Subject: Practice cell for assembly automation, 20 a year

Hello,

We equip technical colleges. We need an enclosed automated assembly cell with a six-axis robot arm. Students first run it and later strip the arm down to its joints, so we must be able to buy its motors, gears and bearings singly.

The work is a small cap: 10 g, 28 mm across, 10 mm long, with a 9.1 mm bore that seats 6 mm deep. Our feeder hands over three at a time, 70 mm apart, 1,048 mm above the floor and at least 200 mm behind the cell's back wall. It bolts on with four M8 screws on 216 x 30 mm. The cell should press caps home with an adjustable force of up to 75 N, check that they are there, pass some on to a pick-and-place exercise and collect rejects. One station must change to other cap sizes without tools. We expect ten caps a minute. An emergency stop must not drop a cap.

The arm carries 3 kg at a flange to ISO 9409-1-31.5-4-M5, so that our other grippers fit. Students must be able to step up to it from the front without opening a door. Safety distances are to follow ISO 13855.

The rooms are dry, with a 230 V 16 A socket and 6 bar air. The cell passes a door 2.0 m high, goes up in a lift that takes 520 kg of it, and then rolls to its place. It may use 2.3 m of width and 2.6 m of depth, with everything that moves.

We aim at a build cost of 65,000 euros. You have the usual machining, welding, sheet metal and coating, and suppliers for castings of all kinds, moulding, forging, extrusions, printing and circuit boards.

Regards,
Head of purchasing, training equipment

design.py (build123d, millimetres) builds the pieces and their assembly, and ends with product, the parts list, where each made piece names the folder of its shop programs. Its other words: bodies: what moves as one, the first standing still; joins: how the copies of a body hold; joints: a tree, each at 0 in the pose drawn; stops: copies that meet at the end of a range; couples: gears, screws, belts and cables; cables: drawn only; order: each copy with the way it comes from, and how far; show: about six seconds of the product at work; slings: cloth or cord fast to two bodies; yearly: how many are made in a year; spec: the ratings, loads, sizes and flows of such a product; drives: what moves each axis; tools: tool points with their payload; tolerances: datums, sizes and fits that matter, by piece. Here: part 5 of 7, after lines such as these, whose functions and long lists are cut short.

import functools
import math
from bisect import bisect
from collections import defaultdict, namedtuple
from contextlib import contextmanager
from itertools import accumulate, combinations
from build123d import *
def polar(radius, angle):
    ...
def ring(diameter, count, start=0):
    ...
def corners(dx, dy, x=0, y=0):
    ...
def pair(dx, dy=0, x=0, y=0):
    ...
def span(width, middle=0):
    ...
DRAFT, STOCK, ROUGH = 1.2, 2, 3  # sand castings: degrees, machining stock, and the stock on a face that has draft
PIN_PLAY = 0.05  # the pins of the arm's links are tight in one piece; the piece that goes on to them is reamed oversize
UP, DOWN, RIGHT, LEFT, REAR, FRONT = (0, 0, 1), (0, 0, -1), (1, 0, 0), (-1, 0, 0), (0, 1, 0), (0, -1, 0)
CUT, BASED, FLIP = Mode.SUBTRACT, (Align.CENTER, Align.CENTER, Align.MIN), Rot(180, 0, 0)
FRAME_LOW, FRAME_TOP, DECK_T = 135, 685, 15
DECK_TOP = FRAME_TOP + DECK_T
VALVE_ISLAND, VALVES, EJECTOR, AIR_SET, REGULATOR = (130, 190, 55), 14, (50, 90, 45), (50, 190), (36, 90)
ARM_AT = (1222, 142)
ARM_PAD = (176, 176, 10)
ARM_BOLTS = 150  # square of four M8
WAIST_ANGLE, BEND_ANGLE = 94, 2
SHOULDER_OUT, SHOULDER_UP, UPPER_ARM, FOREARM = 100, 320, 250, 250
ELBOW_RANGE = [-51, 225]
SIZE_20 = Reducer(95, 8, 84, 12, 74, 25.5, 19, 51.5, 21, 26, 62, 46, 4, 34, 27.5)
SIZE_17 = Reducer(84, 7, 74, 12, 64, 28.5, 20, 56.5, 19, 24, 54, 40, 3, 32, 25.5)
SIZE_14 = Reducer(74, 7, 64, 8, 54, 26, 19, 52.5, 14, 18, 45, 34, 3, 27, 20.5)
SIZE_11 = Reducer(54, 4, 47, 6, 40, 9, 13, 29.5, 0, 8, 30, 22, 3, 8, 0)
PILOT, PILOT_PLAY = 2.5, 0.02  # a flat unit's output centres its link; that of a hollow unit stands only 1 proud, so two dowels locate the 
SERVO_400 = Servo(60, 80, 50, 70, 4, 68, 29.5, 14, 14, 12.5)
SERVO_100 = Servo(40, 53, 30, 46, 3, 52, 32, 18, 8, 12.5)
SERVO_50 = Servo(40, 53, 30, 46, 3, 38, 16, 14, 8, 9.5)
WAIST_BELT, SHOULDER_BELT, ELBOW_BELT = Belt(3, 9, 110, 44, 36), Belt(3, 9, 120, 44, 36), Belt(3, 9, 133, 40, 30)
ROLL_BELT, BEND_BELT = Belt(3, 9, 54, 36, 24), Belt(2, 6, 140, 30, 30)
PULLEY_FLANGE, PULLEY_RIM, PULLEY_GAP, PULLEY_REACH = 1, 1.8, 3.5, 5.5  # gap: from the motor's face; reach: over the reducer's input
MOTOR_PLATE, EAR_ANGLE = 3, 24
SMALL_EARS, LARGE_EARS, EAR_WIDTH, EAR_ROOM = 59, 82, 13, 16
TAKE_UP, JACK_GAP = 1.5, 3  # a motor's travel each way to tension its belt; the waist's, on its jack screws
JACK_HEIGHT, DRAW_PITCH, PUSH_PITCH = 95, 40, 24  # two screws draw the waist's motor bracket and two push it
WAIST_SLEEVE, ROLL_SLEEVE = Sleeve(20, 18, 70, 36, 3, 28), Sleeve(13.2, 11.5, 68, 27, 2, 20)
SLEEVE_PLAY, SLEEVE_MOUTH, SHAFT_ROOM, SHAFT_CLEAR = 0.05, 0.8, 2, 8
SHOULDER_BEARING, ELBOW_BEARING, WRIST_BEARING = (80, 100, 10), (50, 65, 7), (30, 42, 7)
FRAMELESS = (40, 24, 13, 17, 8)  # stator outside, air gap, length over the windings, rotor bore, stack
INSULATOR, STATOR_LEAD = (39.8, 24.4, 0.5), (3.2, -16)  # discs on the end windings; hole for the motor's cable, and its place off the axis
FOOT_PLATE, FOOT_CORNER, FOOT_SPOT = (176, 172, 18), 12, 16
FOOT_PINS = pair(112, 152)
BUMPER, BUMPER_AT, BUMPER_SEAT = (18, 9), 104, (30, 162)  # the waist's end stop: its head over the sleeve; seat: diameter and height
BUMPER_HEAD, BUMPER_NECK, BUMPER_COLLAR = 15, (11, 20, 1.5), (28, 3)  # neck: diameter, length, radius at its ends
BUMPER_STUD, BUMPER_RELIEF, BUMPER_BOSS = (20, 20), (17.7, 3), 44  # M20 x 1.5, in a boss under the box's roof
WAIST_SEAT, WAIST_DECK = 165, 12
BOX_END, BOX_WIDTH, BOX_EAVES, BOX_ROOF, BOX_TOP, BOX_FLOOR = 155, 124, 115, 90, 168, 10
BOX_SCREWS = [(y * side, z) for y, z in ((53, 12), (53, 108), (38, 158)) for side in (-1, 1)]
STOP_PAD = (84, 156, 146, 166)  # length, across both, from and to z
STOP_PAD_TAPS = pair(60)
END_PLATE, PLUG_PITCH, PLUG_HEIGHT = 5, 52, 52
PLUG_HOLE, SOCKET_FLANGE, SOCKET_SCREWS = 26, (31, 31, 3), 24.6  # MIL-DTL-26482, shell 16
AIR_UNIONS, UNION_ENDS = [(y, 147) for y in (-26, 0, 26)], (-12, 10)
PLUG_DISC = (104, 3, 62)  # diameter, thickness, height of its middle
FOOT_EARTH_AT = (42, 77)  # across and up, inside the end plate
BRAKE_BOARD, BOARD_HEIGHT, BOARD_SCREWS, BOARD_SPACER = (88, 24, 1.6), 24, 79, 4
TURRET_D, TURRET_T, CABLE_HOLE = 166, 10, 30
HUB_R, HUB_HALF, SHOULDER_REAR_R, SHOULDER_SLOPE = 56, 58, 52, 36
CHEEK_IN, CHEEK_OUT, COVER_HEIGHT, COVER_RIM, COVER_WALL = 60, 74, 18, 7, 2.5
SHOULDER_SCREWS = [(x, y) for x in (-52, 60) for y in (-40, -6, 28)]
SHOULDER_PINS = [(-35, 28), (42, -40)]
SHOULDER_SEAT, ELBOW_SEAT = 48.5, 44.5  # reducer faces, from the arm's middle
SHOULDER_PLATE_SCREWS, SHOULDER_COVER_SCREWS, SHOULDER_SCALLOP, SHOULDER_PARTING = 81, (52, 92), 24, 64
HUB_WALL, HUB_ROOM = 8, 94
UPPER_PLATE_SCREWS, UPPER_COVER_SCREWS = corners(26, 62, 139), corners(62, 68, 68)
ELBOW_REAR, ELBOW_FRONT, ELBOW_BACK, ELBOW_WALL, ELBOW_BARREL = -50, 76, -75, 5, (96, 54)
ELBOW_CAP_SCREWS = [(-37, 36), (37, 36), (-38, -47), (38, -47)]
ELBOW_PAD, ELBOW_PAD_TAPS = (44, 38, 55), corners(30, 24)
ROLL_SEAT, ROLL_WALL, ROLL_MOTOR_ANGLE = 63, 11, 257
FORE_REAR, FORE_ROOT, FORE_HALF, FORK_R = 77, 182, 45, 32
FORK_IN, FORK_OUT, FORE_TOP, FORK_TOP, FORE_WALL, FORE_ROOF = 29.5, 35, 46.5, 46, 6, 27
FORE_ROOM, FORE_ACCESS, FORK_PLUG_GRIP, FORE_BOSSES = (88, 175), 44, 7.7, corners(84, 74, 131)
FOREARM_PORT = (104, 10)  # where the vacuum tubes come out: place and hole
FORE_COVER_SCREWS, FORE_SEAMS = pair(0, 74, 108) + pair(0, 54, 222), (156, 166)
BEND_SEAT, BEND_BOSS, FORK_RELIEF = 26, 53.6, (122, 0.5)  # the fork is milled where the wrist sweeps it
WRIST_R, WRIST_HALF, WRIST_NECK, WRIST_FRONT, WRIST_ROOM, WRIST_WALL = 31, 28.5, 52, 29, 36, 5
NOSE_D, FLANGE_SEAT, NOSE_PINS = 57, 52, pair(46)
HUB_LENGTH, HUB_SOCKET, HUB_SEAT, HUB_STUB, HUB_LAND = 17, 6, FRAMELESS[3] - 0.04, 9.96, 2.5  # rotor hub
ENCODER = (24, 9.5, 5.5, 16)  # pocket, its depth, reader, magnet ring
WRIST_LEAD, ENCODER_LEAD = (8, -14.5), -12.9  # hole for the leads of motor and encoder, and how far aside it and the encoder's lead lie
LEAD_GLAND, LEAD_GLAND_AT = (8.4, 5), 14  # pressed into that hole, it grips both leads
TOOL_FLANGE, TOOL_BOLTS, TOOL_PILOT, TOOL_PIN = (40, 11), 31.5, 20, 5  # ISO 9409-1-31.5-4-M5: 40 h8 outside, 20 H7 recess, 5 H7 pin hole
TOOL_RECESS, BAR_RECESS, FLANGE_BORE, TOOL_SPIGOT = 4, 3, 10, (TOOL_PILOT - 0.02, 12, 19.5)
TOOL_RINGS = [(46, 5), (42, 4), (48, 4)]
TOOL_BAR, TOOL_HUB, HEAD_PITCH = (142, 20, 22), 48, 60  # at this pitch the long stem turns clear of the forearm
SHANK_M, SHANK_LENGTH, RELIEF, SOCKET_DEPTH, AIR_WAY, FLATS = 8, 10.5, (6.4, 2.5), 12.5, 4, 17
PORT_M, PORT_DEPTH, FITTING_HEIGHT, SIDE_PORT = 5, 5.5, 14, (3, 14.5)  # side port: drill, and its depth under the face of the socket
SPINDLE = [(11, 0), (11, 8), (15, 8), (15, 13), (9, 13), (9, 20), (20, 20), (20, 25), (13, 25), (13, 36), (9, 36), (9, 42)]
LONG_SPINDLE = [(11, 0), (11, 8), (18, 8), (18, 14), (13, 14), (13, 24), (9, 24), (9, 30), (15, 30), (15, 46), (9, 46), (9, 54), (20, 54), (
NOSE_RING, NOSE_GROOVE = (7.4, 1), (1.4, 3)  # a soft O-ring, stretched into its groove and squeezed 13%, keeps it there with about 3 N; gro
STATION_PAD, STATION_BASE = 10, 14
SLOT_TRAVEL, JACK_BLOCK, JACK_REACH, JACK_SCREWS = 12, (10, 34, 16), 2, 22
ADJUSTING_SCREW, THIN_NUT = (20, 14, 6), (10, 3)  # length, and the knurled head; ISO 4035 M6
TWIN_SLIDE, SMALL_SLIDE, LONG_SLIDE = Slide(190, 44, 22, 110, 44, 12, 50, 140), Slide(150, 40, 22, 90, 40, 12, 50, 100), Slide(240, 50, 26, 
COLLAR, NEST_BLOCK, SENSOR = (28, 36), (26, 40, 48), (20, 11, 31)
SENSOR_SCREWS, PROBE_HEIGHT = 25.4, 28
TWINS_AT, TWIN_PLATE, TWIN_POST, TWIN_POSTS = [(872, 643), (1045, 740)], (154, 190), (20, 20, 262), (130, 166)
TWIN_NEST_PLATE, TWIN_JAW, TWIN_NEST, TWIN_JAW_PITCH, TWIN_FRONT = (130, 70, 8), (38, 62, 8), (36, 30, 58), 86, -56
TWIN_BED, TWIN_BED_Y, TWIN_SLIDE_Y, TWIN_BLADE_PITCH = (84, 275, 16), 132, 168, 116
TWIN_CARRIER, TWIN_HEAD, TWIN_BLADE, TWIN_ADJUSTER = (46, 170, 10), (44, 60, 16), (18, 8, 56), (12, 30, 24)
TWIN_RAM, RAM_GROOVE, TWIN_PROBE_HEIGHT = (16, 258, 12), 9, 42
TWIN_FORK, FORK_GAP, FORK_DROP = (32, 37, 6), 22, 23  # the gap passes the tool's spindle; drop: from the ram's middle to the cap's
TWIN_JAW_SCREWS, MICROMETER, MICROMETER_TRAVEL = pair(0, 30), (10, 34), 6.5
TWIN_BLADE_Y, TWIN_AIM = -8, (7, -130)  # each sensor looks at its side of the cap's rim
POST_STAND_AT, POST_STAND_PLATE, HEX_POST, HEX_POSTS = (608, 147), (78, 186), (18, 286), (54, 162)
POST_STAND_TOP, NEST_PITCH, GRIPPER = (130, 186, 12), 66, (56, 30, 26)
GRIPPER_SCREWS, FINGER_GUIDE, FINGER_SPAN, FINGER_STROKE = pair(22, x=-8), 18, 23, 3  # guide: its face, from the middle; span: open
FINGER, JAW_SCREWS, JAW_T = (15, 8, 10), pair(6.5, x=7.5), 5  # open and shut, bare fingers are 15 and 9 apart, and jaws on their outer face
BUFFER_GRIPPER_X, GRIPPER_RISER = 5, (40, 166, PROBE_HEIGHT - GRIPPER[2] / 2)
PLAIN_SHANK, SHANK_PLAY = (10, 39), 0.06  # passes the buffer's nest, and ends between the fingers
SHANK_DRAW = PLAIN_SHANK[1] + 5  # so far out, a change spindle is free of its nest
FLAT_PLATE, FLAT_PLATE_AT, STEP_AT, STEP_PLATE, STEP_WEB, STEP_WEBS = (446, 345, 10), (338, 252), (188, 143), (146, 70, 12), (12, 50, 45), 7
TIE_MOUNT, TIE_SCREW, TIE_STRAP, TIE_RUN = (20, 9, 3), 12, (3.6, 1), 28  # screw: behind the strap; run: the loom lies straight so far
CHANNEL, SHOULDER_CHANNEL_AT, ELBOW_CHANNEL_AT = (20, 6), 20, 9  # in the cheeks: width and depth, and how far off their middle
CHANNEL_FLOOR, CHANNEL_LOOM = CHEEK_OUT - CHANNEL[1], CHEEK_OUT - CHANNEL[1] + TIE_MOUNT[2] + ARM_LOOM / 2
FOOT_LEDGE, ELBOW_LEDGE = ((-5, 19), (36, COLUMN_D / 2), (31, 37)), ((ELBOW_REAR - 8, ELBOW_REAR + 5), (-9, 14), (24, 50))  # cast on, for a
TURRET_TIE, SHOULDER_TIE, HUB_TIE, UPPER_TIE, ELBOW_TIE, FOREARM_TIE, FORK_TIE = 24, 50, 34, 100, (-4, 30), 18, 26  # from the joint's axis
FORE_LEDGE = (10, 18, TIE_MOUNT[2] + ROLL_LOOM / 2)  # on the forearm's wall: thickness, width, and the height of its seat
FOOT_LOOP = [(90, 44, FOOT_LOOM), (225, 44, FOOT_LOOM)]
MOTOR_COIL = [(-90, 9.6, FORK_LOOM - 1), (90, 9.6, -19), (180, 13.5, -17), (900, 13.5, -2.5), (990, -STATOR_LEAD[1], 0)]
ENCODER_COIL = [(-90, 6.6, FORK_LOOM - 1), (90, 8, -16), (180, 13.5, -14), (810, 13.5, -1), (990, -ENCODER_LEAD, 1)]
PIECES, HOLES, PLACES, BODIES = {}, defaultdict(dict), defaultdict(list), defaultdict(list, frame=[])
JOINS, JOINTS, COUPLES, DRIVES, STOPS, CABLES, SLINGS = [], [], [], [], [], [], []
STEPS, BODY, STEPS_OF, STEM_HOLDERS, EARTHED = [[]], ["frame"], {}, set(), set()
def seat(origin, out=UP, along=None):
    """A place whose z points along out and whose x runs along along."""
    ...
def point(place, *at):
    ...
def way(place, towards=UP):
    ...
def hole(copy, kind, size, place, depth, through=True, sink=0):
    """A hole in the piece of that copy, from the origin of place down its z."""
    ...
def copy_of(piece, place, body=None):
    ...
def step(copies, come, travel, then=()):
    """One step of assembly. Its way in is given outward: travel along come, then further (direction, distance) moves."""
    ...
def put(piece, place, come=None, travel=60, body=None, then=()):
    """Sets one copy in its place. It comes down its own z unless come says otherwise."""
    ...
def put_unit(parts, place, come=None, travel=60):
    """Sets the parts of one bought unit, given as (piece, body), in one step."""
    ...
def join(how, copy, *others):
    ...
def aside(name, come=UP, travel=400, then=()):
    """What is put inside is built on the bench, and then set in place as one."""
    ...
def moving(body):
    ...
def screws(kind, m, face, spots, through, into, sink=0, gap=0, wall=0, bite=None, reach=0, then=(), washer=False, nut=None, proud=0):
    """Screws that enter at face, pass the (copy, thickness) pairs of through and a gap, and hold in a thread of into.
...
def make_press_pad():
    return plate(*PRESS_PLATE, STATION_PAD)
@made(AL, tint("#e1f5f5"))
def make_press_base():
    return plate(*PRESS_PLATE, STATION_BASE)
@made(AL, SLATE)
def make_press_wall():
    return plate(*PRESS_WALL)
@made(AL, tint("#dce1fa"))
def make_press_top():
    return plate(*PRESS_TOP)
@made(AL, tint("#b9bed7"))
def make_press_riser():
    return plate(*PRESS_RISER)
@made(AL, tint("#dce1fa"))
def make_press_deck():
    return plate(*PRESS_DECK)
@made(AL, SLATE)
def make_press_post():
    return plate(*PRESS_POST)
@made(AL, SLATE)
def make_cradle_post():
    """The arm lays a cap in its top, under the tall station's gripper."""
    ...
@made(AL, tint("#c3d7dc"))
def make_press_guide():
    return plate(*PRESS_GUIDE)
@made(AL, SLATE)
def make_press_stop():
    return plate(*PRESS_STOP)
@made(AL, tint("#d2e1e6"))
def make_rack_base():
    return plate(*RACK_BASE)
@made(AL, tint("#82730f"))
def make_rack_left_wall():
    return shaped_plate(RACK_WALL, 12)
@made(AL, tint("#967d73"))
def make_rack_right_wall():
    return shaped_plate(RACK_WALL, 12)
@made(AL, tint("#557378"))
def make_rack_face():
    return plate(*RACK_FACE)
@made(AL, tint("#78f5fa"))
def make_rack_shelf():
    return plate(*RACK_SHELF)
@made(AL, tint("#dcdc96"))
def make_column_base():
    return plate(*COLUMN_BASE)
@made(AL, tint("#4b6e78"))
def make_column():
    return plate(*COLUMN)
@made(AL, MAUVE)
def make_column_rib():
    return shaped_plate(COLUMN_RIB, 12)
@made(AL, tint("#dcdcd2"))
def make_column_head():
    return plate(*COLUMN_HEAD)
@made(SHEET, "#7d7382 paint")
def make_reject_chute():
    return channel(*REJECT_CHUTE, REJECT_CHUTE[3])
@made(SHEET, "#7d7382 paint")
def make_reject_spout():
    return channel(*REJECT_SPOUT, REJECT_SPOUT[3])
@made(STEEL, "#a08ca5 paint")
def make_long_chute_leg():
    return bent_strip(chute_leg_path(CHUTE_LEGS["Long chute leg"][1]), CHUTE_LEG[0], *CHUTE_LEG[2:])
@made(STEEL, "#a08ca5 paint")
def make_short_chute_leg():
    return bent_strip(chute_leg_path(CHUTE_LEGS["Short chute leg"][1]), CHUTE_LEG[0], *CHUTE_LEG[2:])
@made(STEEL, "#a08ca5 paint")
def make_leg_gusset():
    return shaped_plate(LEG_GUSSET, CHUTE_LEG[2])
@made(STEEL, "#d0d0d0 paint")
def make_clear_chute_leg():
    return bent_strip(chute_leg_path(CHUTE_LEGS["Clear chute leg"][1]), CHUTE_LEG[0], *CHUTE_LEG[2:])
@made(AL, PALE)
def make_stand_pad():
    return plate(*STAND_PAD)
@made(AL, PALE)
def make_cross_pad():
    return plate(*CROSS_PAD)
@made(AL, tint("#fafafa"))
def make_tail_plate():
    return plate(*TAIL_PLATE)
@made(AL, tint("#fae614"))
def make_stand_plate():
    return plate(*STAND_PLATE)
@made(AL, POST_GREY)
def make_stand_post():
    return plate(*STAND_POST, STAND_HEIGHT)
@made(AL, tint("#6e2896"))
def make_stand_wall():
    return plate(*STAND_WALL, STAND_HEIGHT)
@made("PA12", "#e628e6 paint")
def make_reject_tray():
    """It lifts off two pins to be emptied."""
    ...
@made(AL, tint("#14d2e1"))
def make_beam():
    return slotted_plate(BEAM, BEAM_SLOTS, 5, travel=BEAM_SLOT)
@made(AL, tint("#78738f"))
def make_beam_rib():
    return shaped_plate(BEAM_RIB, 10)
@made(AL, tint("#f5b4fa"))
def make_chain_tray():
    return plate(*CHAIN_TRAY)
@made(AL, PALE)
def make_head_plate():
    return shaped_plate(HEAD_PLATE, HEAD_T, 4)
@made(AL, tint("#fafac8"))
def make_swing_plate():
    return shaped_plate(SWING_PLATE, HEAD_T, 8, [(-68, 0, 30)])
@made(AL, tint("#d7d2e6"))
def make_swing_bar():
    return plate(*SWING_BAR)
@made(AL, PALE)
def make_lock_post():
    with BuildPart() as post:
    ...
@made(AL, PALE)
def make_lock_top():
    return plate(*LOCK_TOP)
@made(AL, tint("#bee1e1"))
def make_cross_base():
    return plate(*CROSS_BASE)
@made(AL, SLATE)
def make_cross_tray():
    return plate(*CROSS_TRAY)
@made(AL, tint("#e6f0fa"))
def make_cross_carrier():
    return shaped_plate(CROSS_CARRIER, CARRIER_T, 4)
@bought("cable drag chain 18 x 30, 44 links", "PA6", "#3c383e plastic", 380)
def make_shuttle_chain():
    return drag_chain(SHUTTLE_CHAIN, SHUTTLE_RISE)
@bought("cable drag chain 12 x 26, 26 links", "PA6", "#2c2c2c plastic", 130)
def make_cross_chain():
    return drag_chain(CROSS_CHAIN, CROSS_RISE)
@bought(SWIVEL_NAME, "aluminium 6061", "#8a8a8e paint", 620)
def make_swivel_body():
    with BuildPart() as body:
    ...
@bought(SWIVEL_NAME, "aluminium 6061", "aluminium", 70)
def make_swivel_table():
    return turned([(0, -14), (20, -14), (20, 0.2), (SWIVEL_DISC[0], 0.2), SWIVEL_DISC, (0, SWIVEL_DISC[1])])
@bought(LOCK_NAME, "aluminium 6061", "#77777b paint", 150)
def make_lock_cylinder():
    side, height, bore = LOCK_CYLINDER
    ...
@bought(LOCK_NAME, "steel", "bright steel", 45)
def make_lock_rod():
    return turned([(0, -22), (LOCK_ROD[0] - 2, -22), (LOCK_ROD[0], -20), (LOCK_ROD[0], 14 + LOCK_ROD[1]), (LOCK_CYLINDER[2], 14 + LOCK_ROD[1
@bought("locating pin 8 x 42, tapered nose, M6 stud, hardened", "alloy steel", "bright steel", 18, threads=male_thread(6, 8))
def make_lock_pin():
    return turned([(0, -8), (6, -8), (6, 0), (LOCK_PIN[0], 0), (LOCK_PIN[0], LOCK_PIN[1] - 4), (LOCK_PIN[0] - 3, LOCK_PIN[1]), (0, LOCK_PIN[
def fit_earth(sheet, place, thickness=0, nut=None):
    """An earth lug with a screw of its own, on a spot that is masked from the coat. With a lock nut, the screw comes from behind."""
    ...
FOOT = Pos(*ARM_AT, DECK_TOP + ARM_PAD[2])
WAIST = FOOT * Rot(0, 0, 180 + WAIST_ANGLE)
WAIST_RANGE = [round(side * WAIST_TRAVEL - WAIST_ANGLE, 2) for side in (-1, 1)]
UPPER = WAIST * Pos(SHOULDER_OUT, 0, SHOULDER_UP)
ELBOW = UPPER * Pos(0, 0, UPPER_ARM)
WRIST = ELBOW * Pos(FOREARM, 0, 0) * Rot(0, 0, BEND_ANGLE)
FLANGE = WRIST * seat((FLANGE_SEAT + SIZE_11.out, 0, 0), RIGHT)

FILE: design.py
def fit_reducer(joint, unit, place, link, next_body, ratio, limits, pulley=None, wall=0, bolts=None):
    """A strain wave unit in its seat on link; its input follows the joint."""
    name, body, spin = joint.capitalize(), BODY[-1], f"{joint} input"
    with aside(f"{joint} reducer", way(place), 80):
        housing, output, shaft = put_unit([(f"{name} reducer housing", body), (f"{name} reducer output", next_body), (f"{name} reducer input", spin)], place)
        wheel = pulley(shaft) if pulley else None
    if link:
        screws("cap", 3, place * Pos(0, 0, unit.thick), bolts or ring(unit.bolts, unit.count, 180 / unit.count), [(housing, unit.thick)], link, wall=wall, bite=9)
    at, axis = point(place, 0, 0, 0), way(place)
    JOINTS.append({"name": joint, "type": "hinge", "on": body, "moves": next_body, "at": at, "axis": axis, "range": limits})
    JOINTS.append({"name": spin, "type": "hinge", "on": body, "moves": spin, "at": at, "axis": axis})
    COUPLES.append({"follows": spin, "drive": joint, "ratio": -ratio, "between": [shaft.name, output.name], "unit": True})
    return housing, output, wheel


def flange_pulley(piece, unit, place, joint):
    def fit(shaft):
        end = place * Pos(0, 0, input_end(unit)) * FLIP
        wheel = put(piece, end * Pos(0, 0, -PULLEY_REACH), body=f"{joint} input", travel=20)
        screws("cap", 3, end * Pos(0, 0, 3), ring(unit.in_bolts, 3), [(wheel, 3)], shaft, bite=3)
        return wheel

    return fit


def end_pulley(piece, belt, place, socket, shaft, body):
    """A pulley on a shaft's flat, drawn onto its end by one screw."""
    wheel, length = put(piece, place, body=body, travel=20), pulley_length(belt)
    screws("sunk", 3, place * Pos(0, 0, length), [(0, 0)], [(wheel, length - socket)], shaft, bite=4 if belt == ROLL_BELT else None)
    return wheel


def fit_motor(joint, kind, motor, place, carrier, pulley, belt):
    """A servo on its plate or bracket, with its pulley."""
    body, spin = BODY[-1], f"{joint} rotor"
    parts = [("stator", body), ("rotor", spin), ("encoder", body)] + [("brake", body)] * bool(motor.brake)
    stator, rotor, *_ = put_unit([(f"{kind} motor {part}", on) for part, on in parts], place)
    holder = put(carrier, place, travel=20)
    screws("sunk", motor.m, place * Pos(0, 0, MOTOR_PLATE), ring(motor.bolts, 4, 45), [(holder, MOTOR_PLATE)], stator, bite=5 if motor.m == 3 else 9)
    wheel = end_pulley(pulley, belt, place * Pos(0, 0, PULLEY_GAP), motor.shaft_out - PULLEY_GAP, rotor, spin)
    JOINTS.append({"name": spin, "type": "hinge", "on": body, "moves": spin, "at": point(place, 0, 0, 0), "axis": way(place)})
    return holder, wheel, [stator.name, rotor.name]


def fit_belt(joint, belt, driver, driven, motor, rated, peak, speed, brake=True):
    middle = [Vector(point(wheel.place, 0, 0, pulley_length(belt) / 2)) for wheel in (driven, driver)]
    loop = copy_of(f"{joint.capitalize()} belt", Plane(middle[0], x_dir=middle[1] - middle[0], z_dir=way(driven.place)).location)
    STEPS[-1].append({"put": [loop.name], "in_place": "wound"})
    COUPLES.append({"follows": f"{joint} rotor", "drive": f"{joint} input", "between": [driver.name, driven.name], "belt": loop.name})
    DRIVES.append({"joint": joint, "by": motor, "rated": rated, "peak": peak, "speed": speed, "brake": brake})


def fit_bearing(name, place, housing, inner_body):
    outer, inner = put_unit([(f"{name} bearing outer ring", None), (f"{name} bearing inner ring", inner_body)], place, travel=20)
    join("press", outer, housing)
    return inner


def fit_cover(piece, place, spots, m, link, height, wall=0):
    cover = put(piece, place, travel=30)
    screws("cap", m, place * Pos(0, 0, height), spots, [(cover, height)], link, sink=height - (5 if m == 3 else 3), wall=wall, bite=5 if m == 3 else 7)
    return cover


def fit_spindle(piece, place, holder, wall=0):
    """Screws a spindle or collar into its holder, with thread sealant; wall: the holder is tapped right through."""
    hole(holder, "tap", SHANK_M, place, wall or SOCKET_DEPTH, bool(wall))
    STEM_HOLDERS.add(holder.piece)
    return put(piece, place, travel=SHANK_LENGTH + 2)


def fit_tube_fitting(place, holder, reach=0):
    """A push-in fitting in its port; reach: a drilled way goes on so far, to the floor of a socket."""
    hole(holder, "tap", PORT_M, place, PORT_DEPTH, False)
    if reach:
        hole(holder, "plain", SIDE_PORT[0], place * Pos(0, 0, -PORT_DEPTH), reach - PORT_DEPTH, False)
    put("Tube fitting", place, travel=8)


def fit_tie(piece, place, link, wall=0):
    """A tie's mount on its screw; the loom runs along its x."""
    tie = put(piece, place, travel=100)
    screws("sunk", 3, top_of(tie, TIE_MOUNT[2]), [(-TIE_SCREW, 0)], [(tie, TIE_MOUNT[2])], link, wall=wall, bite=5)


def build_foot():
    foot = put("Arm foot", FOOT)
    dowel_sockets(foot, 8, FOOT, FOOT_PINS, 9)
    for out in (FRONT, REAR):
        for spot in STOP_PAD_TAPS:
            hole(foot, "tap", 6, FOOT * seat((0, out[1] * STOP_PAD[1] / 2, sum(STOP_PAD[2:]) / 2), out) * Pos(*spot), 9, False)
    place = FOOT * Pos(0, 0, WAIST_SEAT)
    _, output, driven = fit_reducer("waist", SIZE_20, place, foot, "shoulder", 80, WAIST_RANGE, flange_pulley("Large input pulley", SIZE_20, place, "waist"), WAIST_DECK + 1.5)
    motor_z = WAIST_SEAT + input_end(SIZE_20) + PULLEY_REACH - pulley_length(WAIST_BELT) - PULLEY_GAP
    end = FOOT * seat((BOX_END, 0, 0), RIGHT)
    with aside("waist motor", RIGHT, 120):
        bracket, driver, motor = fit_motor("waist", "Waist", SERVO_400, FOOT * Pos(centres(WAIST_BELT), 0, motor_z), "Waist motor bracket", "Large motor pulley", WAIST_BELT)
        with aside("foot end plate", RIGHT, 60):
            lid = put("Foot end plate", end)
            inside = FOOT * seat((BOX_END, 0, BOARD_HEIGHT), LEFT, FRONT)
            for spot in pair(BOARD_SCREWS):
                put("Board spacer", inside * Pos(*spot), travel=10)
            board = put("Brake board", inside * Pos(0, 0, BOARD_SPACER), travel=5, then=[(DOWN, 40)])
            screws("cap", 3, board.place * Pos(0, 0, BRAKE_BOARD[2]), pair(BOARD_SCREWS), [(board, BRAKE_BOARD[2])], lid, gap=BOARD_SPACER, wall=END_PLATE)
            fit_earth(lid, end * Pos(*FOOT_EARTH_AT) * Rot(0, 0, 90) * FLIP, END_PLATE)
            disc = put("Connector plate", end * Pos(0, PLUG_DISC[2], END_PLATE))
            face = disc.place * Pos(0, 0, PLUG_DISC[1])
            screws("cap", 3, face, [polar(45, a) for a in (45, 135, 270)], [(disc, PLUG_DISC[1])], lid, wall=END_PLATE, bite=4)
            for spot in pair(PLUG_PITCH, y=PLUG_HEIGHT - PLUG_DISC[2]):
                plug = put("Arm connector", face * Pos(*spot))
                behind = plug.place * Pos(0, 0, -END_PLATE - PLUG_DISC[1]) * FLIP  # the plug's ring covers the holes in front
                screws("cap", 3, behind, pair(SOCKET_SCREWS, -SOCKET_SCREWS), [(lid, END_PLATE), (disc, PLUG_DISC[1])], plug, wall=SOCKET_FLANGE[2], bite=4)
            for spot in AIR_UNIONS:
                hole(lid, "tap", 8, end * Pos(*spot, END_PLATE), END_PLATE)
                put("Air union", end * Pos(*spot, END_PLATE), travel=20)
        # Backed off 5, the draw screws give the belt 10 of slack to go on. They tension it from outside, and the push screws then lock the bracket.
        jacks, plates = end * Pos(0, JACK_HEIGHT, END_PLATE + PLUG_DISC[1]), [(disc, PLUG_DISC[1]), (lid, END_PLATE)]
        screws("cap", 5, jacks, pair(DRAW_PITCH), plates, bracket, gap=JACK_GAP, wall=MOTOR_PLATE, bite=9)
        screws("cap", 5, jacks, pair(0, PUSH_PITCH), plates[:1], lid, wall=END_PLATE, bite=END_PLATE + JACK_GAP, proud=5)
    screws("cap", 4, end * Pos(0, 0, END_PLATE), BOX_SCREWS, [(lid, END_PLATE)], foot)
    fit_belt("waist", WAIST_BELT, driver, driven, motor, 34, 74, 360)
    bumper = put("Waist bumper", FOOT * Pos(BUMPER_AT, 0, BUMPER_SEAT[1]), travel=30)  # 20 N m, with thread locker
    hole(foot, "tap", BUMPER_STUD[0], bumper.place, BUMPER_STUD[1])
    STEM_HOLDERS.add(foot.piece)
    join("glue", put("Bumper sleeve", top_of(bumper, BUMPER_COLLAR[1] + BUMPER_NECK[1]), travel=15), bumper)
    fit_tie("Arm cable tie", FOOT * seat((0, FOOT_LOOP[0][1], FOOT_LEDGE[2][0]), DOWN, LEFT), foot, FOOT_LEDGE[2][1] - FOOT_LEDGE[2][0])
    return foot, output


def build_shoulder(waist_output):
    turret = put("Turret", WAIST * Pos(0, 0, TURRET_Z))
    top = turret.place * Pos(0, 0, TURRET_T)
    STOPS.extend({"joint": "waist", "at": end, "between": [turret.name, placed("Waist bumper").name]} for end in WAIST_RANGE)
    dowels(4, top, ring(SIZE_20.out_bolts, 2, 22.5), [(turret, TURRET_T)], waist_output, 6, play=PIN_PLAY)
    screws("cap", 4, top, ring(SIZE_20.out_bolts, 8), [(turret, TURRET_T)], waist_output, sink=4.5, bite=6.5)
    liner = put("Waist sleeve", top * Pos(0, 0, -WAIST_SLEEVE.length), travel=80)
    screws("sunk", 3, top, pair(WAIST_SLEEVE.screws), [(liner, WAIST_SLEEVE.thick)], turret, wall=TURRET_T - WAIST_SLEEVE.thick - SHAFT_ROOM)
    fit_tie("Arm cable tie", top * seat((0, -TURRET_TIE, 0), UP, REAR), turret, TURRET_T)
    dowels(4, top, SHOULDER_PINS, [], turret, 9, TURRET_T, proud=5)
    shoulder = put("Shoulder", WAIST)
    dowel_sockets(shoulder, 4 + PIN_PLAY, top, SHOULDER_PINS, 6)
    screws("cap", 5, top * Pos(0, 0, 12), SHOULDER_SCREWS, [(shoulder, 12)], turret, sink=5, wall=TURRET_T)
    place = WAIST * shoulder_side(SHOULDER_SEAT, FRONT)
    _, output, driven = fit_reducer("shoulder", SIZE_20, place, shoulder, "upper arm", 100, [-160, 65], flange_pulley("Large input pulley", SIZE_20, place, "shoulder"))
    place = WAIST * shoulder_side(CHEEK_OUT - MOTOR_PLATE) * Pos(SHOULDER_SPAN, 0)
    with aside("shoulder motor", way(place), 140):
        _, driver, motor = fit_motor("shoulder", "Shoulder", SERVO_400, place, "Large motor plate", "Large motor pulley", SHOULDER_BELT)
    screws("button", 5, place * Pos(0, 0, MOTOR_PLATE), pair(0, LARGE_EARS), [], shoulder, gap=MOTOR_PLATE)
    fit_belt("shoulder", SHOULDER_BELT, driver, driven, motor, 52, 107, 290)
    return shoulder, output


def build_upper_arm(shoulder, shoulder_output):
    arm = put("Upper arm", UPPER, way(UPPER, FRONT), 200)
    face = UPPER * seat((0, SHOULDER_SEAT - SIZE_20.out - HUB_WALL, 0), FRONT)
    dowels(4, face, ring(SIZE_20.out_bolts, 2, 22.5), [(arm, HUB_WALL)], shoulder_output, 6, play=PIN_PLAY)
    screws("cap", 4, face, ring(SIZE_20.out_bolts, 8), [(arm, HUB_WALL)], shoulder_output)
    fit_tie("Arm cable tie", face * seat((-HUB_TIE, 0, STOCK), UP, REAR), arm)
    inner = fit_bearing("Shoulder", UPPER * seat((0, SHOULDER_BEARING[2] - HUB_HALF, 0), FRONT), arm, "shoulder")
    with moving("shoulder"):
        cheek = put("Shoulder cheek", WAIST * shoulder_side(-CHEEK_OUT), way(WAIST, FRONT))
        join("glue", cheek, inner)
        face, thick = WAIST * shoulder_side(-CHEEK_OUT, FRONT), CHEEK_OUT - CHEEK_IN
        screws("cap", 5, face * Pos(SHOULDER_SPAN, 0), ring(SHOULDER_PLATE_SCREWS, 4), [(cheek, thick)], shoulder, sink=5.5)
        fit_tie("Arm cable tie", face * seat((SHOULDER_TIE, -SHOULDER_CHANNEL_AT, -CHANNEL[1]), UP, LEFT), cheek, thick - CHANNEL[1])
    place = UPPER * seat((0, ELBOW_SEAT, UPPER_ARM), FRONT)
    _, output, driven = fit_reducer("elbow", SIZE_17, place, arm, "elbow", 100, ELBOW_RANGE, flange_pulley("Elbow input pulley", SIZE_17, place, "elbow"))
    place = UPPER * seat((0, CHEEK_OUT - MOTOR_PLATE, ELBOW_MOTOR_Z), REAR, DOWN)
    with aside("elbow motor", way(place), 120):
        _, driver, motor = fit_motor("elbow", "Elbow", SERVO_100, place, "Small motor plate", "Elbow motor pulley", ELBOW_BELT)
    screws("button", 4, place * Pos(0, 0, MOTOR_PLATE), SMALL_EAR_SPOTS, [], arm, gap=MOTOR_PLATE)
    fit_belt("elbow", ELBOW_BELT, driver, driven, motor, 24, 54, 270)
    return arm, cheek, output

def build_elbow(arm, elbow_output):
    elbow = put("Elbow", ELBOW, way(ELBOW, FRONT), 150)
    for spot in ELBOW_PAD_TAPS:
        hole(elbow, "tap", 3, ELBOW * Pos(*spot, ELBOW_PAD[2]), 4.5, False)
    face = ELBOW * seat((0, ELBOW_SEAT - SIZE_17.out - ELBOW_WALL, 0), FRONT)
    dowels(3, face, [polar(SIZE_17.out_bolts / 2, a) for a in (105, 255)], [(elbow, ELBOW_WALL)], elbow_output, 5, play=PIN_PLAY)
    screws("cap", 3, face, [polar(SIZE_17.out_bolts / 2, a) for a in range(60, 301, 30)], [(elbow, ELBOW_WALL)], elbow_output, bite=5)
    inner = fit_bearing("Elbow", ELBOW * seat((0, ELBOW_BEARING[2] - ELBOW_BARREL[1], 0), FRONT), elbow, "upper arm")
    with moving("upper arm"):
        cheek = put("Upper arm cheek", ELBOW * seat((0, -CHEEK_OUT, 0), REAR, DOWN), way(ELBOW, FRONT))
        join("glue", cheek, inner)
        screws("cap", 5, ELBOW * seat((0, -CHEEK_OUT, 0), FRONT, DOWN), UPPER_PLATE_SCREWS, [(cheek, CHEEK_OUT - HUB_HALF)], arm, sink=5.5)
        fit_tie("Arm cable tie", ELBOW * seat((ELBOW_CHANNEL_AT, -CHANNEL_FLOOR, -UPPER_TIE), FRONT, UP), cheek)
    place = ELBOW * seat((ROLL_SEAT, 0, 0), RIGHT)
    _, output, driven = fit_reducer("roll", SIZE_14, place, elbow, "forearm", 50, [-290, 110], flange_pulley("Roll input pulley", SIZE_14, place, "roll"), ROLL_WALL)
    place = ELBOW * ROLL_MOTOR
    with aside("roll motor", way(place, DOWN), 38, [(UP, 3), (way(place, DOWN), 82)]):
        _, driver, motor = fit_motor("roll", "Wrist", SERVO_50, place, "Small motor plate", "Roll motor pulley", ROLL_BELT)
    screws("button", 4, place * FLIP, [(x, -y) for x, y in SMALL_EAR_SPOTS], [], elbow, gap=MOTOR_PLATE)
    fit_belt("roll", ROLL_BELT, driver, driven, motor, 5.4, 18, 450)
    fit_tie("Arm cable tie", ELBOW * seat((ELBOW_REAR, *ELBOW_TIE), LEFT, FRONT), elbow, ELBOW_LEDGE[0][1] - ELBOW_REAR)
    cap, length = put("Elbow cap", ELBOW, way(ELBOW, LEFT)), ELBOW_REAR - ELBOW_BACK
    screws("cap", 3, ELBOW * seat((ELBOW_BACK, 0, 0), LEFT, FRONT), ELBOW_CAP_SCREWS, [(cap, length)], elbow, sink=length - 4)
    return elbow, cheek, output


def build_forearm(roll_output):
    arm = put("Forearm", ELBOW, way(ELBOW, RIGHT))
    wall = FORE_ROOM[0] - ROLL_SEAT - SIZE_14.out
    dowels(3, ELBOW * seat((FORE_ROOM[0], 0, 0), RIGHT), ring(SIZE_14.out_bolts, 2, 22.5), [(arm, wall)], roll_output, 4, play=PIN_PLAY)
    screws("cap", 3, ELBOW * seat((FORE_ROOM[0], 0, 0), RIGHT), ring(SIZE_14.out_bolts, 8), [(arm, wall)], roll_output)
    floor, port = ELBOW * seat((FORE_ROOM[0], 0, 0), RIGHT), ELBOW * seat((FOREARM_PORT[0], 0.8 - FORE_HALF, 0), FRONT)
    hole(arm, "plain", ROLL_SLEEVE.tube + 2 * SLEEVE_PLAY, floor * Pos(0, 0, SHAFT_ROOM - wall) * FLIP, wall - SHAFT_ROOM)
    liner = put("Roll sleeve", floor * Pos(0, 0, ROLL_SLEEVE.thick - ROLL_SLEEVE.length), travel=FOREARM + 20)
    screws("cap", 3, floor * Pos(0, 0, ROLL_SLEEVE.thick), pair(0, ROLL_SLEEVE.screws), [(liner, ROLL_SLEEVE.thick)], arm, wall=wall - SHAFT_ROOM)
    join("snap", put("Fork plug", ELBOW * seat((FORE_ROOT - 0.3, 0, 0), RIGHT), travel=15), arm)
    hole(arm, "plain", FOREARM_PORT[1], port * Pos(0, 0, 1), FORE_WALL + 3)
    join("snap", put("Port grommet", port, travel=15), arm)
    hole(arm, "tap", 3, ELBOW * Pos(*FORE_COVER_SCREWS[0], FORK_OUT), FORK_OUT - FORE_ROOF + 1, False)  # this one of the cover's holes ends in the tie's ledge
    fit_tie("Roll cable tie", ELBOW * seat((FOREARM_PORT[0], -FOREARM_TIE, FORE_LEDGE[2]), DOWN, REAR), arm)
    place = ELBOW * seat((FOREARM, 0, BEND_SEAT), DOWN)
    start = place * Pos(0, 0, -SIZE_11.depth - 0.5) * FLIP

    def pulley(shaft):
        return end_pulley("Bend pulley", BEND_BELT, start, SERVO_50.shaft_out - PULLEY_GAP, shaft, "bend input")

    _, output, driven = fit_reducer("bend", SIZE_11, place, arm, "wrist", 100, [BEND_ANGLE - 135, BEND_ANGLE + 135], pulley, FORK_OUT - BEND_SEAT)
    place = ELBOW * Pos(BEND_MOTOR_X, 0, FORK_OUT - MOTOR_PLATE)
    with aside("bend motor", UP, 90):
        _, driver, motor = fit_motor("bend", "Wrist", SERVO_50, place, "Small motor plate", "Bend pulley", BEND_BELT)
    screws("button", 4, place * Pos(0, 0, MOTOR_PLATE), SMALL_EAR_SPOTS, [], arm, gap=MOTOR_PLATE, wall=FORK_OUT - MOTOR_PLATE - FORE_ROOF)
    fit_belt("bend", BEND_BELT, driver, driven, motor, 5, 11, 360)
    return arm, output


def build_wrist(forearm, bend_output):
    wrist = put("Wrist", WRIST, DOWN)
    dowels(3, WRIST * seat((0, 0, BEND_SEAT - SIZE_11.out - WRIST_WALL), DOWN), ring(SIZE_11.out_bolts, 2, 90), [(wrist, WRIST_WALL)], bend_output, 5, play=PIN_PLAY)
    screws("cap", 3, WRIST * seat((0, 0, BEND_SEAT - SIZE_11.out - WRIST_WALL), DOWN), ring(SIZE_11.out_bolts, 4, 45), [(wrist, WRIST_WALL)], bend_output, bite=5)
    inner = fit_bearing("Wrist", WRIST * seat((0, 0, WRIST_BEARING[2] - WRIST_HALF), DOWN), wrist, "forearm")
    with moving("forearm"):
        cheek = put("Forearm cheek", ELBOW * Pos(FOREARM, 0, -FORK_OUT), DOWN)
        join("glue", cheek, inner)
        screws("sunk", 4, ELBOW * seat((0, 0, -FORK_OUT), DOWN), FORE_BOSSES, [(cheek, FORK_OUT - FORK_IN)], forearm)
        fit_tie("Wrist cable tie", ELBOW * seat((FOREARM - FORK_TIE, -(MOTOR_COIL[0][1] + ENCODER_COIL[0][1]) / 2, -FORK_OUT), DOWN), cheek, FORK_OUT - FORK_IN)
    front, length = WRIST * seat((WRIST_FRONT, 0, 0), RIGHT), FLANGE_SEAT - WRIST_FRONT
    leads = front * Rot(0, 0, -90)
    join("press", put("Lead gland", leads * Pos(0, WRIST_LEAD[1], LEAD_GLAND_AT - WRIST_FRONT), travel=20), wrist)
    join("glue", put("Flange encoder reader", front * Pos(0, 0, -ENCODER[1]), travel=20), wrist)
    dowels(3, front, NOSE_PINS, [], wrist, 6, proud=4)
    with aside("flange stator", way(front), 30):
        nose = put("Wrist nose", front)
        dowel_sockets(nose, 3 + PIN_PLAY, front, NOSE_PINS, 5)
        stator = put("Flange motor stator", front * Pos(0, 0, INSULATOR[2]), travel=30)
        join("glue", stator, nose, put("Rear insulator", leads, way(front, DOWN), 10), put("Front insulator", top_of(stator, FRAMELESS[2]), travel=20))
    place = front * Pos(0, 0, length)
    start = place * Pos(0, 0, input_end(SIZE_11) + HUB_SOCKET) * FLIP

    def rotor(shaft):
        with moving("flange input"):
            hub = put("Rotor hub", start, travel=20)
            screws("sunk", 3, start * Pos(0, 0, HUB_LENGTH), [(0, 0)], [(hub, HUB_LENGTH - HUB_SOCKET)], shaft)
            magnets = put("Flange motor rotor", start * Pos(0, 0, HUB_LAND), travel=20)
            join("glue", hub, shaft, magnets, put("Flange encoder ring", start * Pos(0, 0, HUB_LENGTH - HUB_LAND), travel=10))
        return magnets

    housing, output, magnets = fit_reducer("flange", SIZE_11, place, None, "tool", 50, [-360, 360], rotor)
    face, spots = place * Pos(0, 0, SIZE_11.thick), ring(SIZE_11.bolts, 6, 30)
    screws("cap", 3, face, [s for s in spots if abs(s[0]) > 1], [(housing, SIZE_11.thick), (nose, length)], wrist, bite=8)
    screws("cap", 3, face, [s for s in spots if abs(s[0]) < 1], [(housing, SIZE_11.thick)], nose)
    DRIVES.append({"joint": "flange", "by": [stator.name, magnets.name], "rated": 3.2, "peak": 8, "speed": 720, "brake": False})
    return cheek, output


def build_tool(flange_output):
    flange, z = put("Tool flange", FLANGE * Pos(0, 0, -PILOT)), TOOL_FLANGE[1]
    dowels(3, FLANGE * Pos(0, 0, z), [polar(SIZE_11.out_bolts / 2, 165)], [(flange, z)], flange_output, 4, proud=-TOOL_RECESS, play=PIN_PLAY)
    screws("cap", 3, FLANGE * Pos(0, 0, z), ring(SIZE_11.out_bolts, 4, 22.5), [(flange, z)], flange_output, sink=TOOL_RECESS + 3.5, bite=6.5)
    put("Tool spigot", FLANGE * Pos(0, 0, z - TOOL_RECESS))
    stack = []
    for piece, thickness in zip(("Tool adapter", "Tool spacer", "Tool collar"), [t for _, t in TOOL_RINGS]):
        stack.insert(0, (put(piece, FLANGE * Pos(0, 0, z)), thickness))
        z += thickness
    pin = [(TOOL_BOLTS / 2, 0)]
    dowels(TOOL_PIN, FLANGE * Pos(0, 0, z), pin, stack, flange, 6, proud=5)
    face, bar = FLANGE * Pos(0, 0, z + TOOL_BAR[2]), put("Tool bar", FLANGE * Pos(0, 0, z))
    dowel_sockets(bar, TOOL_PIN, bar.place, pin, 6)
    screws("cap", 5, face, ring(TOOL_BOLTS, 4, 45), [(bar, TOOL_BAR[2]), *stack], flange, sink=8, wall=PILOT + TOOL_FLANGE[1], bite=8)
    for x in (-HEAD_PITCH, 0, HEAD_PITCH):
        stem = fit_spindle("Spindle", face * Pos(x, 0), bar, TOOL_BAR[2] * (x > 0))
        nose = stem.place * Pos(0, 0, SPINDLE[-1][1])
        hole(stem, "tap", PORT_M, nose, PORT_DEPTH, False)
        put_unit([("Suction pad", None), ("Suction pad spigot", None)], nose, travel=8)
    back = face * Pos(0, 0, -TOOL_BAR[2]) * FLIP
    tail = put("Long spindle", back * Pos(HEAD_PITCH, 0), travel=SHANK_LENGTH + 2)
    fit_tube_fitting(tail.place * Pos(0, 0, LONG_SPINDLE[-1][1]), tail)
    fit_tube_fitting(face * seat((0, TOOL_HUB / 2 - 1, -SIDE_PORT[1]), REAR), bar, TOOL_HUB / 2 - 1)
    fit_tube_fitting(back * Pos(-HEAD_PITCH, 0), bar)
    return bar


def build_arm(deck):
    pad = put("Arm pad", Pos(*ARM_AT, DECK_TOP))
    dowels(8, FOOT, FOOT_PINS, [(pad, ARM_PAD[2])], deck, 14, DECK_T, proud=8)
    with aside("arm", UP, 300):
        foot, output = build_foot()
        with moving("shoulder"):
            shoulder, output = build_shoulder(output)
        with moving("upper arm"):
            upper_arm, shoulder_cheek, output = build_upper_arm(shoulder, output)
        with moving("elbow"):
            elbow, upper_cheek, output = build_elbow(upper_arm, output)
        with moving("forearm"):
            forearm, output = build_forearm(output)
        with moving("wrist"):
            fore_cheek, output = build_wrist(forearm, output)
        with moving("tool"):
            bar = build_tool(output)
        for side, out, links in ((1, REAR, (shoulder, upper_arm, forearm)), (-1, FRONT, (shoulder_cheek, upper_cheek, fore_cheek))):
            with moving("shoulder"):
                spots = pair(0, SHOULDER_COVER_SCREWS[1], SHOULDER_COVER_SCREWS[0])
                fit_cover("Shoulder cover", WAIST * shoulder_side(side * CHEEK_OUT, out), spots, 4, links[0], COVER_HEIGHT)
            with moving("upper arm"):
                fit_cover("Upper arm cover", ELBOW * seat((0, side * CHEEK_OUT, 0), out, DOWN), UPPER_COVER_SCREWS, 4, links[1], COVER_HEIGHT)
            with moving("forearm"):
                place = ELBOW * seat((0, 0, side * FORK_OUT), (0, 0, side))
                fit_cover("Forearm cover", place, FORE_COVER_SCREWS, 3, links[2], FORE_TOP - FORK_OUT, wall=9 if side > 0 else FORK_OUT - FORK_IN)
    top = FOOT_PLATE[2] + 2
    for y, side in zip(span(ARM_BOLTS), (FRONT, REAR)):
        screws("cap", 8, FOOT * Pos(0, 0, top), pair(ARM_BOLTS, y=y), [(foot, top), (pad, ARM_PAD[2])], deck, sink=top - FOOT_SPOT, wall=DECK_T, then=[(side, 300)])
    return bar


# ---- The stations
def top_of(copy, thickness):
    return copy.place * Pos(0, 0, thickness)


def bolt_down(copy, thickness, into, spots, m=6, wall=0, under=()):
    """Counterbored screws from the top of a plate; under lists what else they pass."""
    sunk = thickness >= m + 4
    screws("cap" if sunk else "sunk", m, top_of(copy, thickness), spots, [(copy, thickness), *under], into, sink=(m + 0.5) * sunk, wall=wall)


def bolt_up(copy, plate_copy, thickness, spots, m=6, place=None, bite=None):
    """Countersunk screws from under a plate, up into what stands on it at place."""
    screws("sunk", m, (place or copy.place) * Pos(0, 0, -thickness) * FLIP, [(x, -y) for x, y in spots], [(plate_copy, thickness)], copy, bite=bite)


def stand(piece, place, plate_copy, thickness, spots, m=6, bite=None):
    copy = put(piece, place)
    bolt_up(copy, plate_copy, thickness, spots, m, bite=bite)
    return copy


def lay(piece, place, thickness, into, spots, m=6, wall=0):
    copy = put(piece, place)
    bolt_down(copy, thickness, into, spots, m, wall)
    return copy


@contextmanager
def station(name, at, deck, spots, pins, pad=True, thickness=STATION_BASE):
    """A station is built aside on its base, set on its pad, and pinned and screwed to the deck."""
    place = Pos(*at, DECK_TOP)
    under = [(put(f"{name} pad", place), STATION_PAD)] if pad else []
    with aside(f"{name.lower()} station {len(PLACES[name + ' base']) + 1}", UP, 500):
        base = put(f"{name} base", place * Pos(0, 0, STATION_PAD * pad))
        yield base, top_of(base, thickness)
    dowels(6, top_of(base, thickness), pins, [(base, thickness), *under], deck, 12, DECK_T)
    bolt_down(base, thickness, deck, spots, 6, DECK_T, under)


def air_stroke(name, cylinder, runner, axis, limits, newtons, speed, **words):
    """The joint of an air cylinder, which stops at both its ends."""
    JOINTS.append({"name": name, "type": "slide", "on": BODY[-1], "moves": name, "at": point(runner.place, 0, 0, 0), "axis": axis, "range": limits, **words})
    STOPS.extend({"joint": name, "at": end, "between": [runner.name, cylinder.name]} for end in limits)
    DRIVES.append({"joint": name, "by": [cylinder.name, runner.name], "rated": newtons, "peak": newtons, "speed": speed})


def fit_slide(name, kind, unit, place, carrier, thickness, newtons, out=0, speed=200, spots=None, slots=(), **words):
    """An air slide on its carrier; its table stands out by so much of the stroke, along the x of place. Gives the table and its face."""
    body, x = copy_of(f"{kind} slide body", place), unit.start - unit.length / 2 + unit.table / 2 + out
    table = copy_of(f"{kind} slide table", place * Pos(x, 0, unit.height), name)
    step([body, table], way(place), 60)
    if slots:
        screws("cap", 5, carrier.place * FLIP, slots, [], body, gap=thickness, bite=9, washer=True)
    else:
        bolt_up(body, carrier, thickness, spots or pair(unit.screws), 5, bite=9)
    air_stroke(name, body, table, way(place, RIGHT), [-out, unit.stroke - out], newtons, speed, **words)
    return table, top_of(table, unit.table_height)


def table_screws(copy, thickness, table, face, spots):
    screws("sunk", 4, face * Pos(0, 0, thickness), spots, [(copy, thickness)], table, bite=6)


def fit_nose(collar, long):
    """The spindle in a collar, and the ring that keeps a cap on its nose."""
    face, (piece, steps) = top_of(collar, COLLAR[1]), ("Long spindle", LONG_SPINDLE) if long else ("Spindle", SPINDLE)
    fit_spindle(piece, face, collar)
    put("Nose ring", face * Pos(0, 0, steps[-1][1] - NOSE_GROOVE[1]), travel=6)


def fit_probe(holder, face, long=False, wall=0):
    """A black collar in its holder, and the spindle that it carries."""
    fit_nose(fit_spindle("Collar", face, holder, wall), long)


def nest_face(place):
    return place * seat((NEST_BLOCK[0] / 2, 0, PROBE_HEIGHT), RIGHT)


def fit_nest(place, carrier, thickness, long=False):
    nest = stand("Nest", place, carrier, thickness, pair(0, 26), 4)
    fit_probe(nest, nest_face(place), long)
    return nest


def fit_buffer_nest(place, carrier, thickness, long):
    nest, face = stand("Buffer nest", place, carrier, thickness, pair(0, 26), 4), nest_face(place)
    hole(nest, "ream", PLAIN_SHANK[0], face, NEST_BLOCK[0])
    name = f"change spindle {len(PLACES['Buffer nest'])}"
    with moving(name):
        fit_nose(put("Buffer collar", face, travel=SHANK_DRAW), long)
    JOINTS.append({"name": name, "type": "slide", "on": "frame", "moves": name, "at": point(face, 0, 0, 0), "axis": way(face), "range": [0, SHANK_DRAW], "comes_out": True})


def fit_jack(place, carrier, wall):
    """A block whose screw pushes a plate along the x of place, which lies at the plate's edge."""
    length, _, height = JACK_BLOCK
    jack = lay("Jack block", place * Pos(-JACK_REACH - length / 2, 0), height, carrier, pair(0, JACK_SCREWS), 4, wall)
    fit_adjusting_screw(jack, jack.place * seat((-length / 2, 0, height / 2), LEFT), length)

def fit_adjusting_screw(holder, face, wall):
    """Its tip stands out of the holder, and a thin nut locks it."""
    hole(holder, "tap", 6, face, wall)
    PIECES["Thin nut"] = {"bought": "ISO4035 M6"}
    with aside(f"adjusting screw {len(PLACES['Thin nut']) + 1}", way(face), wall + JACK_REACH + 2):
        put("Adjusting screw", face * Pos(0, 0, ADJUSTING_SCREW[0] - wall - JACK_REACH))
        put("Thin nut", face, way(face, DOWN), ADJUSTING_SCREW[0])


def fit_sensor(place, carrier, wall, piece="Part sensor"):
    sensor = put(piece, place)
    screws("cap", 3, top_of(sensor, SENSOR[1]), pair(0, SENSOR_SCREWS), [(sensor, SENSOR[1])], carrier, wall=wall)


def fit_gripper(place, carrier, thickness, jaws=None):
    number, body = len(PLACES["Gripper"]) + 1, copy_of("Gripper", place)
    names = {f"gripper {number} {side}": y for side, y in zip(("right", "left"), span(FINGER_SPAN))}
    fingers = [copy_of("Gripper finger", place * Pos(0, y), name) for name, y in names.items()]
    step([body, *fingers], way(place), 60)
    bolt_up(body, carrier, thickness, GRIPPER_SCREWS, 4)
    empty = {} if jaws else {"after": {f"change spindle {number}": SHANK_DRAW}}  # bare fingers meet their shank 0.5 before the stroke ends
    for name, finger, out in zip(names, fingers, (FRONT, REAR)):
        face = finger.place * seat((FINGER_GUIDE, out[1] * FINGER[1] / 2, GRIPPER[2] / 2), out)
        air_stroke(name, body, finger, way(face, DOWN), [0, FINGER_STROKE], 34, 50, **empty)
        if jaws:
            jaw = put(jaws, face, travel=20, body=name)
            screws("cap", 3, face * Pos(0, 0, JAW_T), JAW_SCREWS, [(jaw, JAW_T)], finger, wall=FINGER[1])


def build_twin(number, at, deck):
    name, t = f"twin {number}", STATION_BASE
    with station("Twin", at, deck, corners(70, 110), pair(0, 110)) as (base, level):
        posts = [stand("Twin post", level * Pos(*spot), base, t, [(0, 0)], 8) for spot in corners(*TWIN_POSTS)]
        under = level * Pos(0, 0, TWIN_POST[2])
        level = under * Pos(0, 0, t)
        with aside(f"{name} top", UP, 60):
            top = put("Twin top", under)
            for x in span(TWIN_BLADE_PITCH):
                side, off = math.copysign(1, x), (TWIN_BLADE[1] + SENSOR[1]) / 2
                dx, dy = side * TWIN_AIM[0] - x, TWIN_AIM[1] - TWIN_BLADE_Y
                aim = round(math.degrees(math.atan2(dy, dx) - side * math.asin(off / math.hypot(dx, dy))))
                blade = stand("Twin blade", level * Pos(x, TWIN_BLADE_Y) * Rot(0, 0, aim + 180 * (x < 0)), top, t, pair(10), 3)
                fit_sensor(blade.place * seat((0, TWIN_BLADE[1] / 2, TWIN_BLADE[2] - 16), REAR, LEFT if x < 0 else RIGHT), blade, TWIN_BLADE[1], "Cap sensor")
        for post, spot in zip(posts, corners(*TWIN_POSTS)):
            bolt_down(top, t, post, [spot], 6)
    with aside(f"{name} nest", FRONT, 20, [(UP, 80)]):
        tray = put("Twin nest plate", level * Pos(0, TWIN_FRONT))
        nest = stand("Twin nest", top_of(tray, TWIN_NEST_PLATE[2]) * Pos(0, 18), tray, TWIN_NEST_PLATE[2], pair(20), 4)
        fit_probe(nest, nest.place * seat((0, -TWIN_NEST[1] / 2, TWIN_PROBE_HEIGHT), FRONT))
    for x in span(TWIN_JAW_PITCH):
        jaw = put("Twin jaw", top_of(tray, TWIN_NEST_PLATE[2]) * Pos(x, 0), FRONT, 20, then=[(UP, 60)])
        screws("cap", 5, jaw.place, TWIN_JAW_SCREWS, [], top, gap=TWIN_NEST_PLATE[2], wall=t, bite=10, proud=TWIN_JAW[2])
    with aside(f"{name} slide", UP, 80):
        bed = put("Twin bed", level * Pos(0, TWIN_BED_Y))
        table, face = fit_slide(name, "Twin", TWIN_SLIDE, level * Pos(0, TWIN_SLIDE_Y, TWIN_BED[2]) * Rot(0, 0, -90), bed, TWIN_BED[2], 100)
        with moving(name):
            carrier = put("Twin carrier", face * Pos(55, 0) * Rot(0, 0, 90))
            table_screws(carrier, TWIN_CARRIER[2], table, face, corners(50, 32))
            head = put("Twin head", top_of(carrier, TWIN_CARRIER[2]) * Pos(0, -52))
            (_, length, height), floor = TWIN_RAM, TWIN_HEAD[2] - RAM_GROOVE
            ram = put("Twin ram", top_of(head, floor) * Pos(0, (TWIN_HEAD[1] - length) / 2))
            screws("cap", 5, top_of(head, floor + height), pair(0, 36), [(ram, height), (head, floor)], carrier, sink=5.5, wall=TWIN_CARRIER[2])
            fork = put("Twin fork", ram.place * seat((0, -length / 2, height / 2), FRONT), travel=20)
            screws("button", 4, top_of(fork, TWIN_FORK[2]), pair(8), [(fork, TWIN_FORK[2])], ram, bite=10)
        gauge = put("Air regulator", bed.place * seat((-TWIN_BED[0] / 2, 40, 8), LEFT, FRONT), travel=30)
        screws("button", 4, top_of(gauge, 3), pair(REGULATOR[0] + 14), [(gauge, 3)], bed)
    bolt_down(bed, TWIN_BED[2], top, corners(62, 50, y=-90), 6, t)
    adjuster = put("Twin adjuster", under * Pos(TWIN_PLATE[0] / 2 + TWIN_ADJUSTER[0] / 2, TWIN_FRONT), RIGHT)
    screws("cap", 5, under * seat((TWIN_PLATE[0] / 2 + TWIN_ADJUSTER[0], TWIN_FRONT, t / 2), RIGHT), pair(16), [(adjuster, TWIN_ADJUSTER[0])], top, bite=8)
    face = adjuster.place * seat((TWIN_ADJUSTER[0] / 2, 0, t + TWIN_NEST_PLATE[2] / 2), RIGHT)
    hole(adjuster, "tap", 6, face, TWIN_ADJUSTER[0])
    put("Micrometer head", face, travel=26)


def build_buffer(deck):
    t = POST_STAND_TOP[2]
    with station("Buffer", POST_STAND_AT, deck, corners(40, 110), pair(0, 110)) as (base, level):
        with aside("buffer top", UP, 60):
            top = put("Buffer top", level * Pos(0, 0, HEX_POST[1]))
            posts = [put("Hex post", level * Pos(*spot), DOWN) for spot in corners(*HEX_POSTS)]
            for post, spot in zip(posts, corners(*HEX_POSTS)):
                bolt_down(top, t, post, [spot], 6)
            level = top_of(top, t)
            with aside("buffer grippers", UP, 60):
                riser = put("Gripper riser", level * Pos(BUFFER_GRIPPER_X - 8, 0))
                for k in (-1, 0, 1):
                    fit_gripper(level * Pos(BUFFER_GRIPPER_X, k * NEST_PITCH, GRIPPER_RISER[2]), riser, GRIPPER_RISER[2])
            bolt_down(riser, GRIPPER_RISER[2], top, pair(0, NEST_PITCH), 6, t)
            for k in (-1, 0, 1):
                fit_buffer_nest(level * Pos((POST_STAND_TOP[0] - NEST_BLOCK[0]) / 2, k * NEST_PITCH), top, t, k > 0)
            fork = put("Sensor fork", top.place * seat((-POST_STAND_TOP[0] / 2 - 6, 28, 0), RIGHT), LEFT)
            screws("cap", 4, fork.place * FLIP, pair(44, y=-t / 2), [(fork, 6)], top)
            for side in (-1, 1):
                fit_sensor(fork.place * Pos(side * 32, 152, 6) * Rot(0, 0, 180 * (side > 0)), fork, 6)
        for post in posts:
            bolt_up(post, base, STATION_BASE, [(0, 0)])
    flat = lay("Flat plate", Pos(*FLAT_PLATE_AT, DECK_TOP), FLAT_PLATE[2], deck, corners(FLAT_PLATE[0] - 100, FLAT_PLATE[1] - 30), 6, DECK_T)
    with aside("step", UP, 60):
        foot = put("Step foot", Pos(*STEP_AT, DECK_TOP + FLAT_PLATE[2]))
        webs = [stand("Step web", top_of(foot, STEP_PLATE[2]) * Pos(x, 0), foot, STEP_PLATE[2], pair(0, 30), 5) for x in span(STEP_WEBS)]
    bolt_down(foot, STEP_PLATE[2], flat, pair(120), 5, FLAT_PLATE[2])
    top = put("Step top", foot.place * Pos(0, 0, STEP_PLATE[2] + STEP_WEB[2]))
    for web, x in zip(webs, span(STEP_WEBS)):
        bolt_down(top, STEP_PLATE[2], web, pair(0, 30, x), 5)
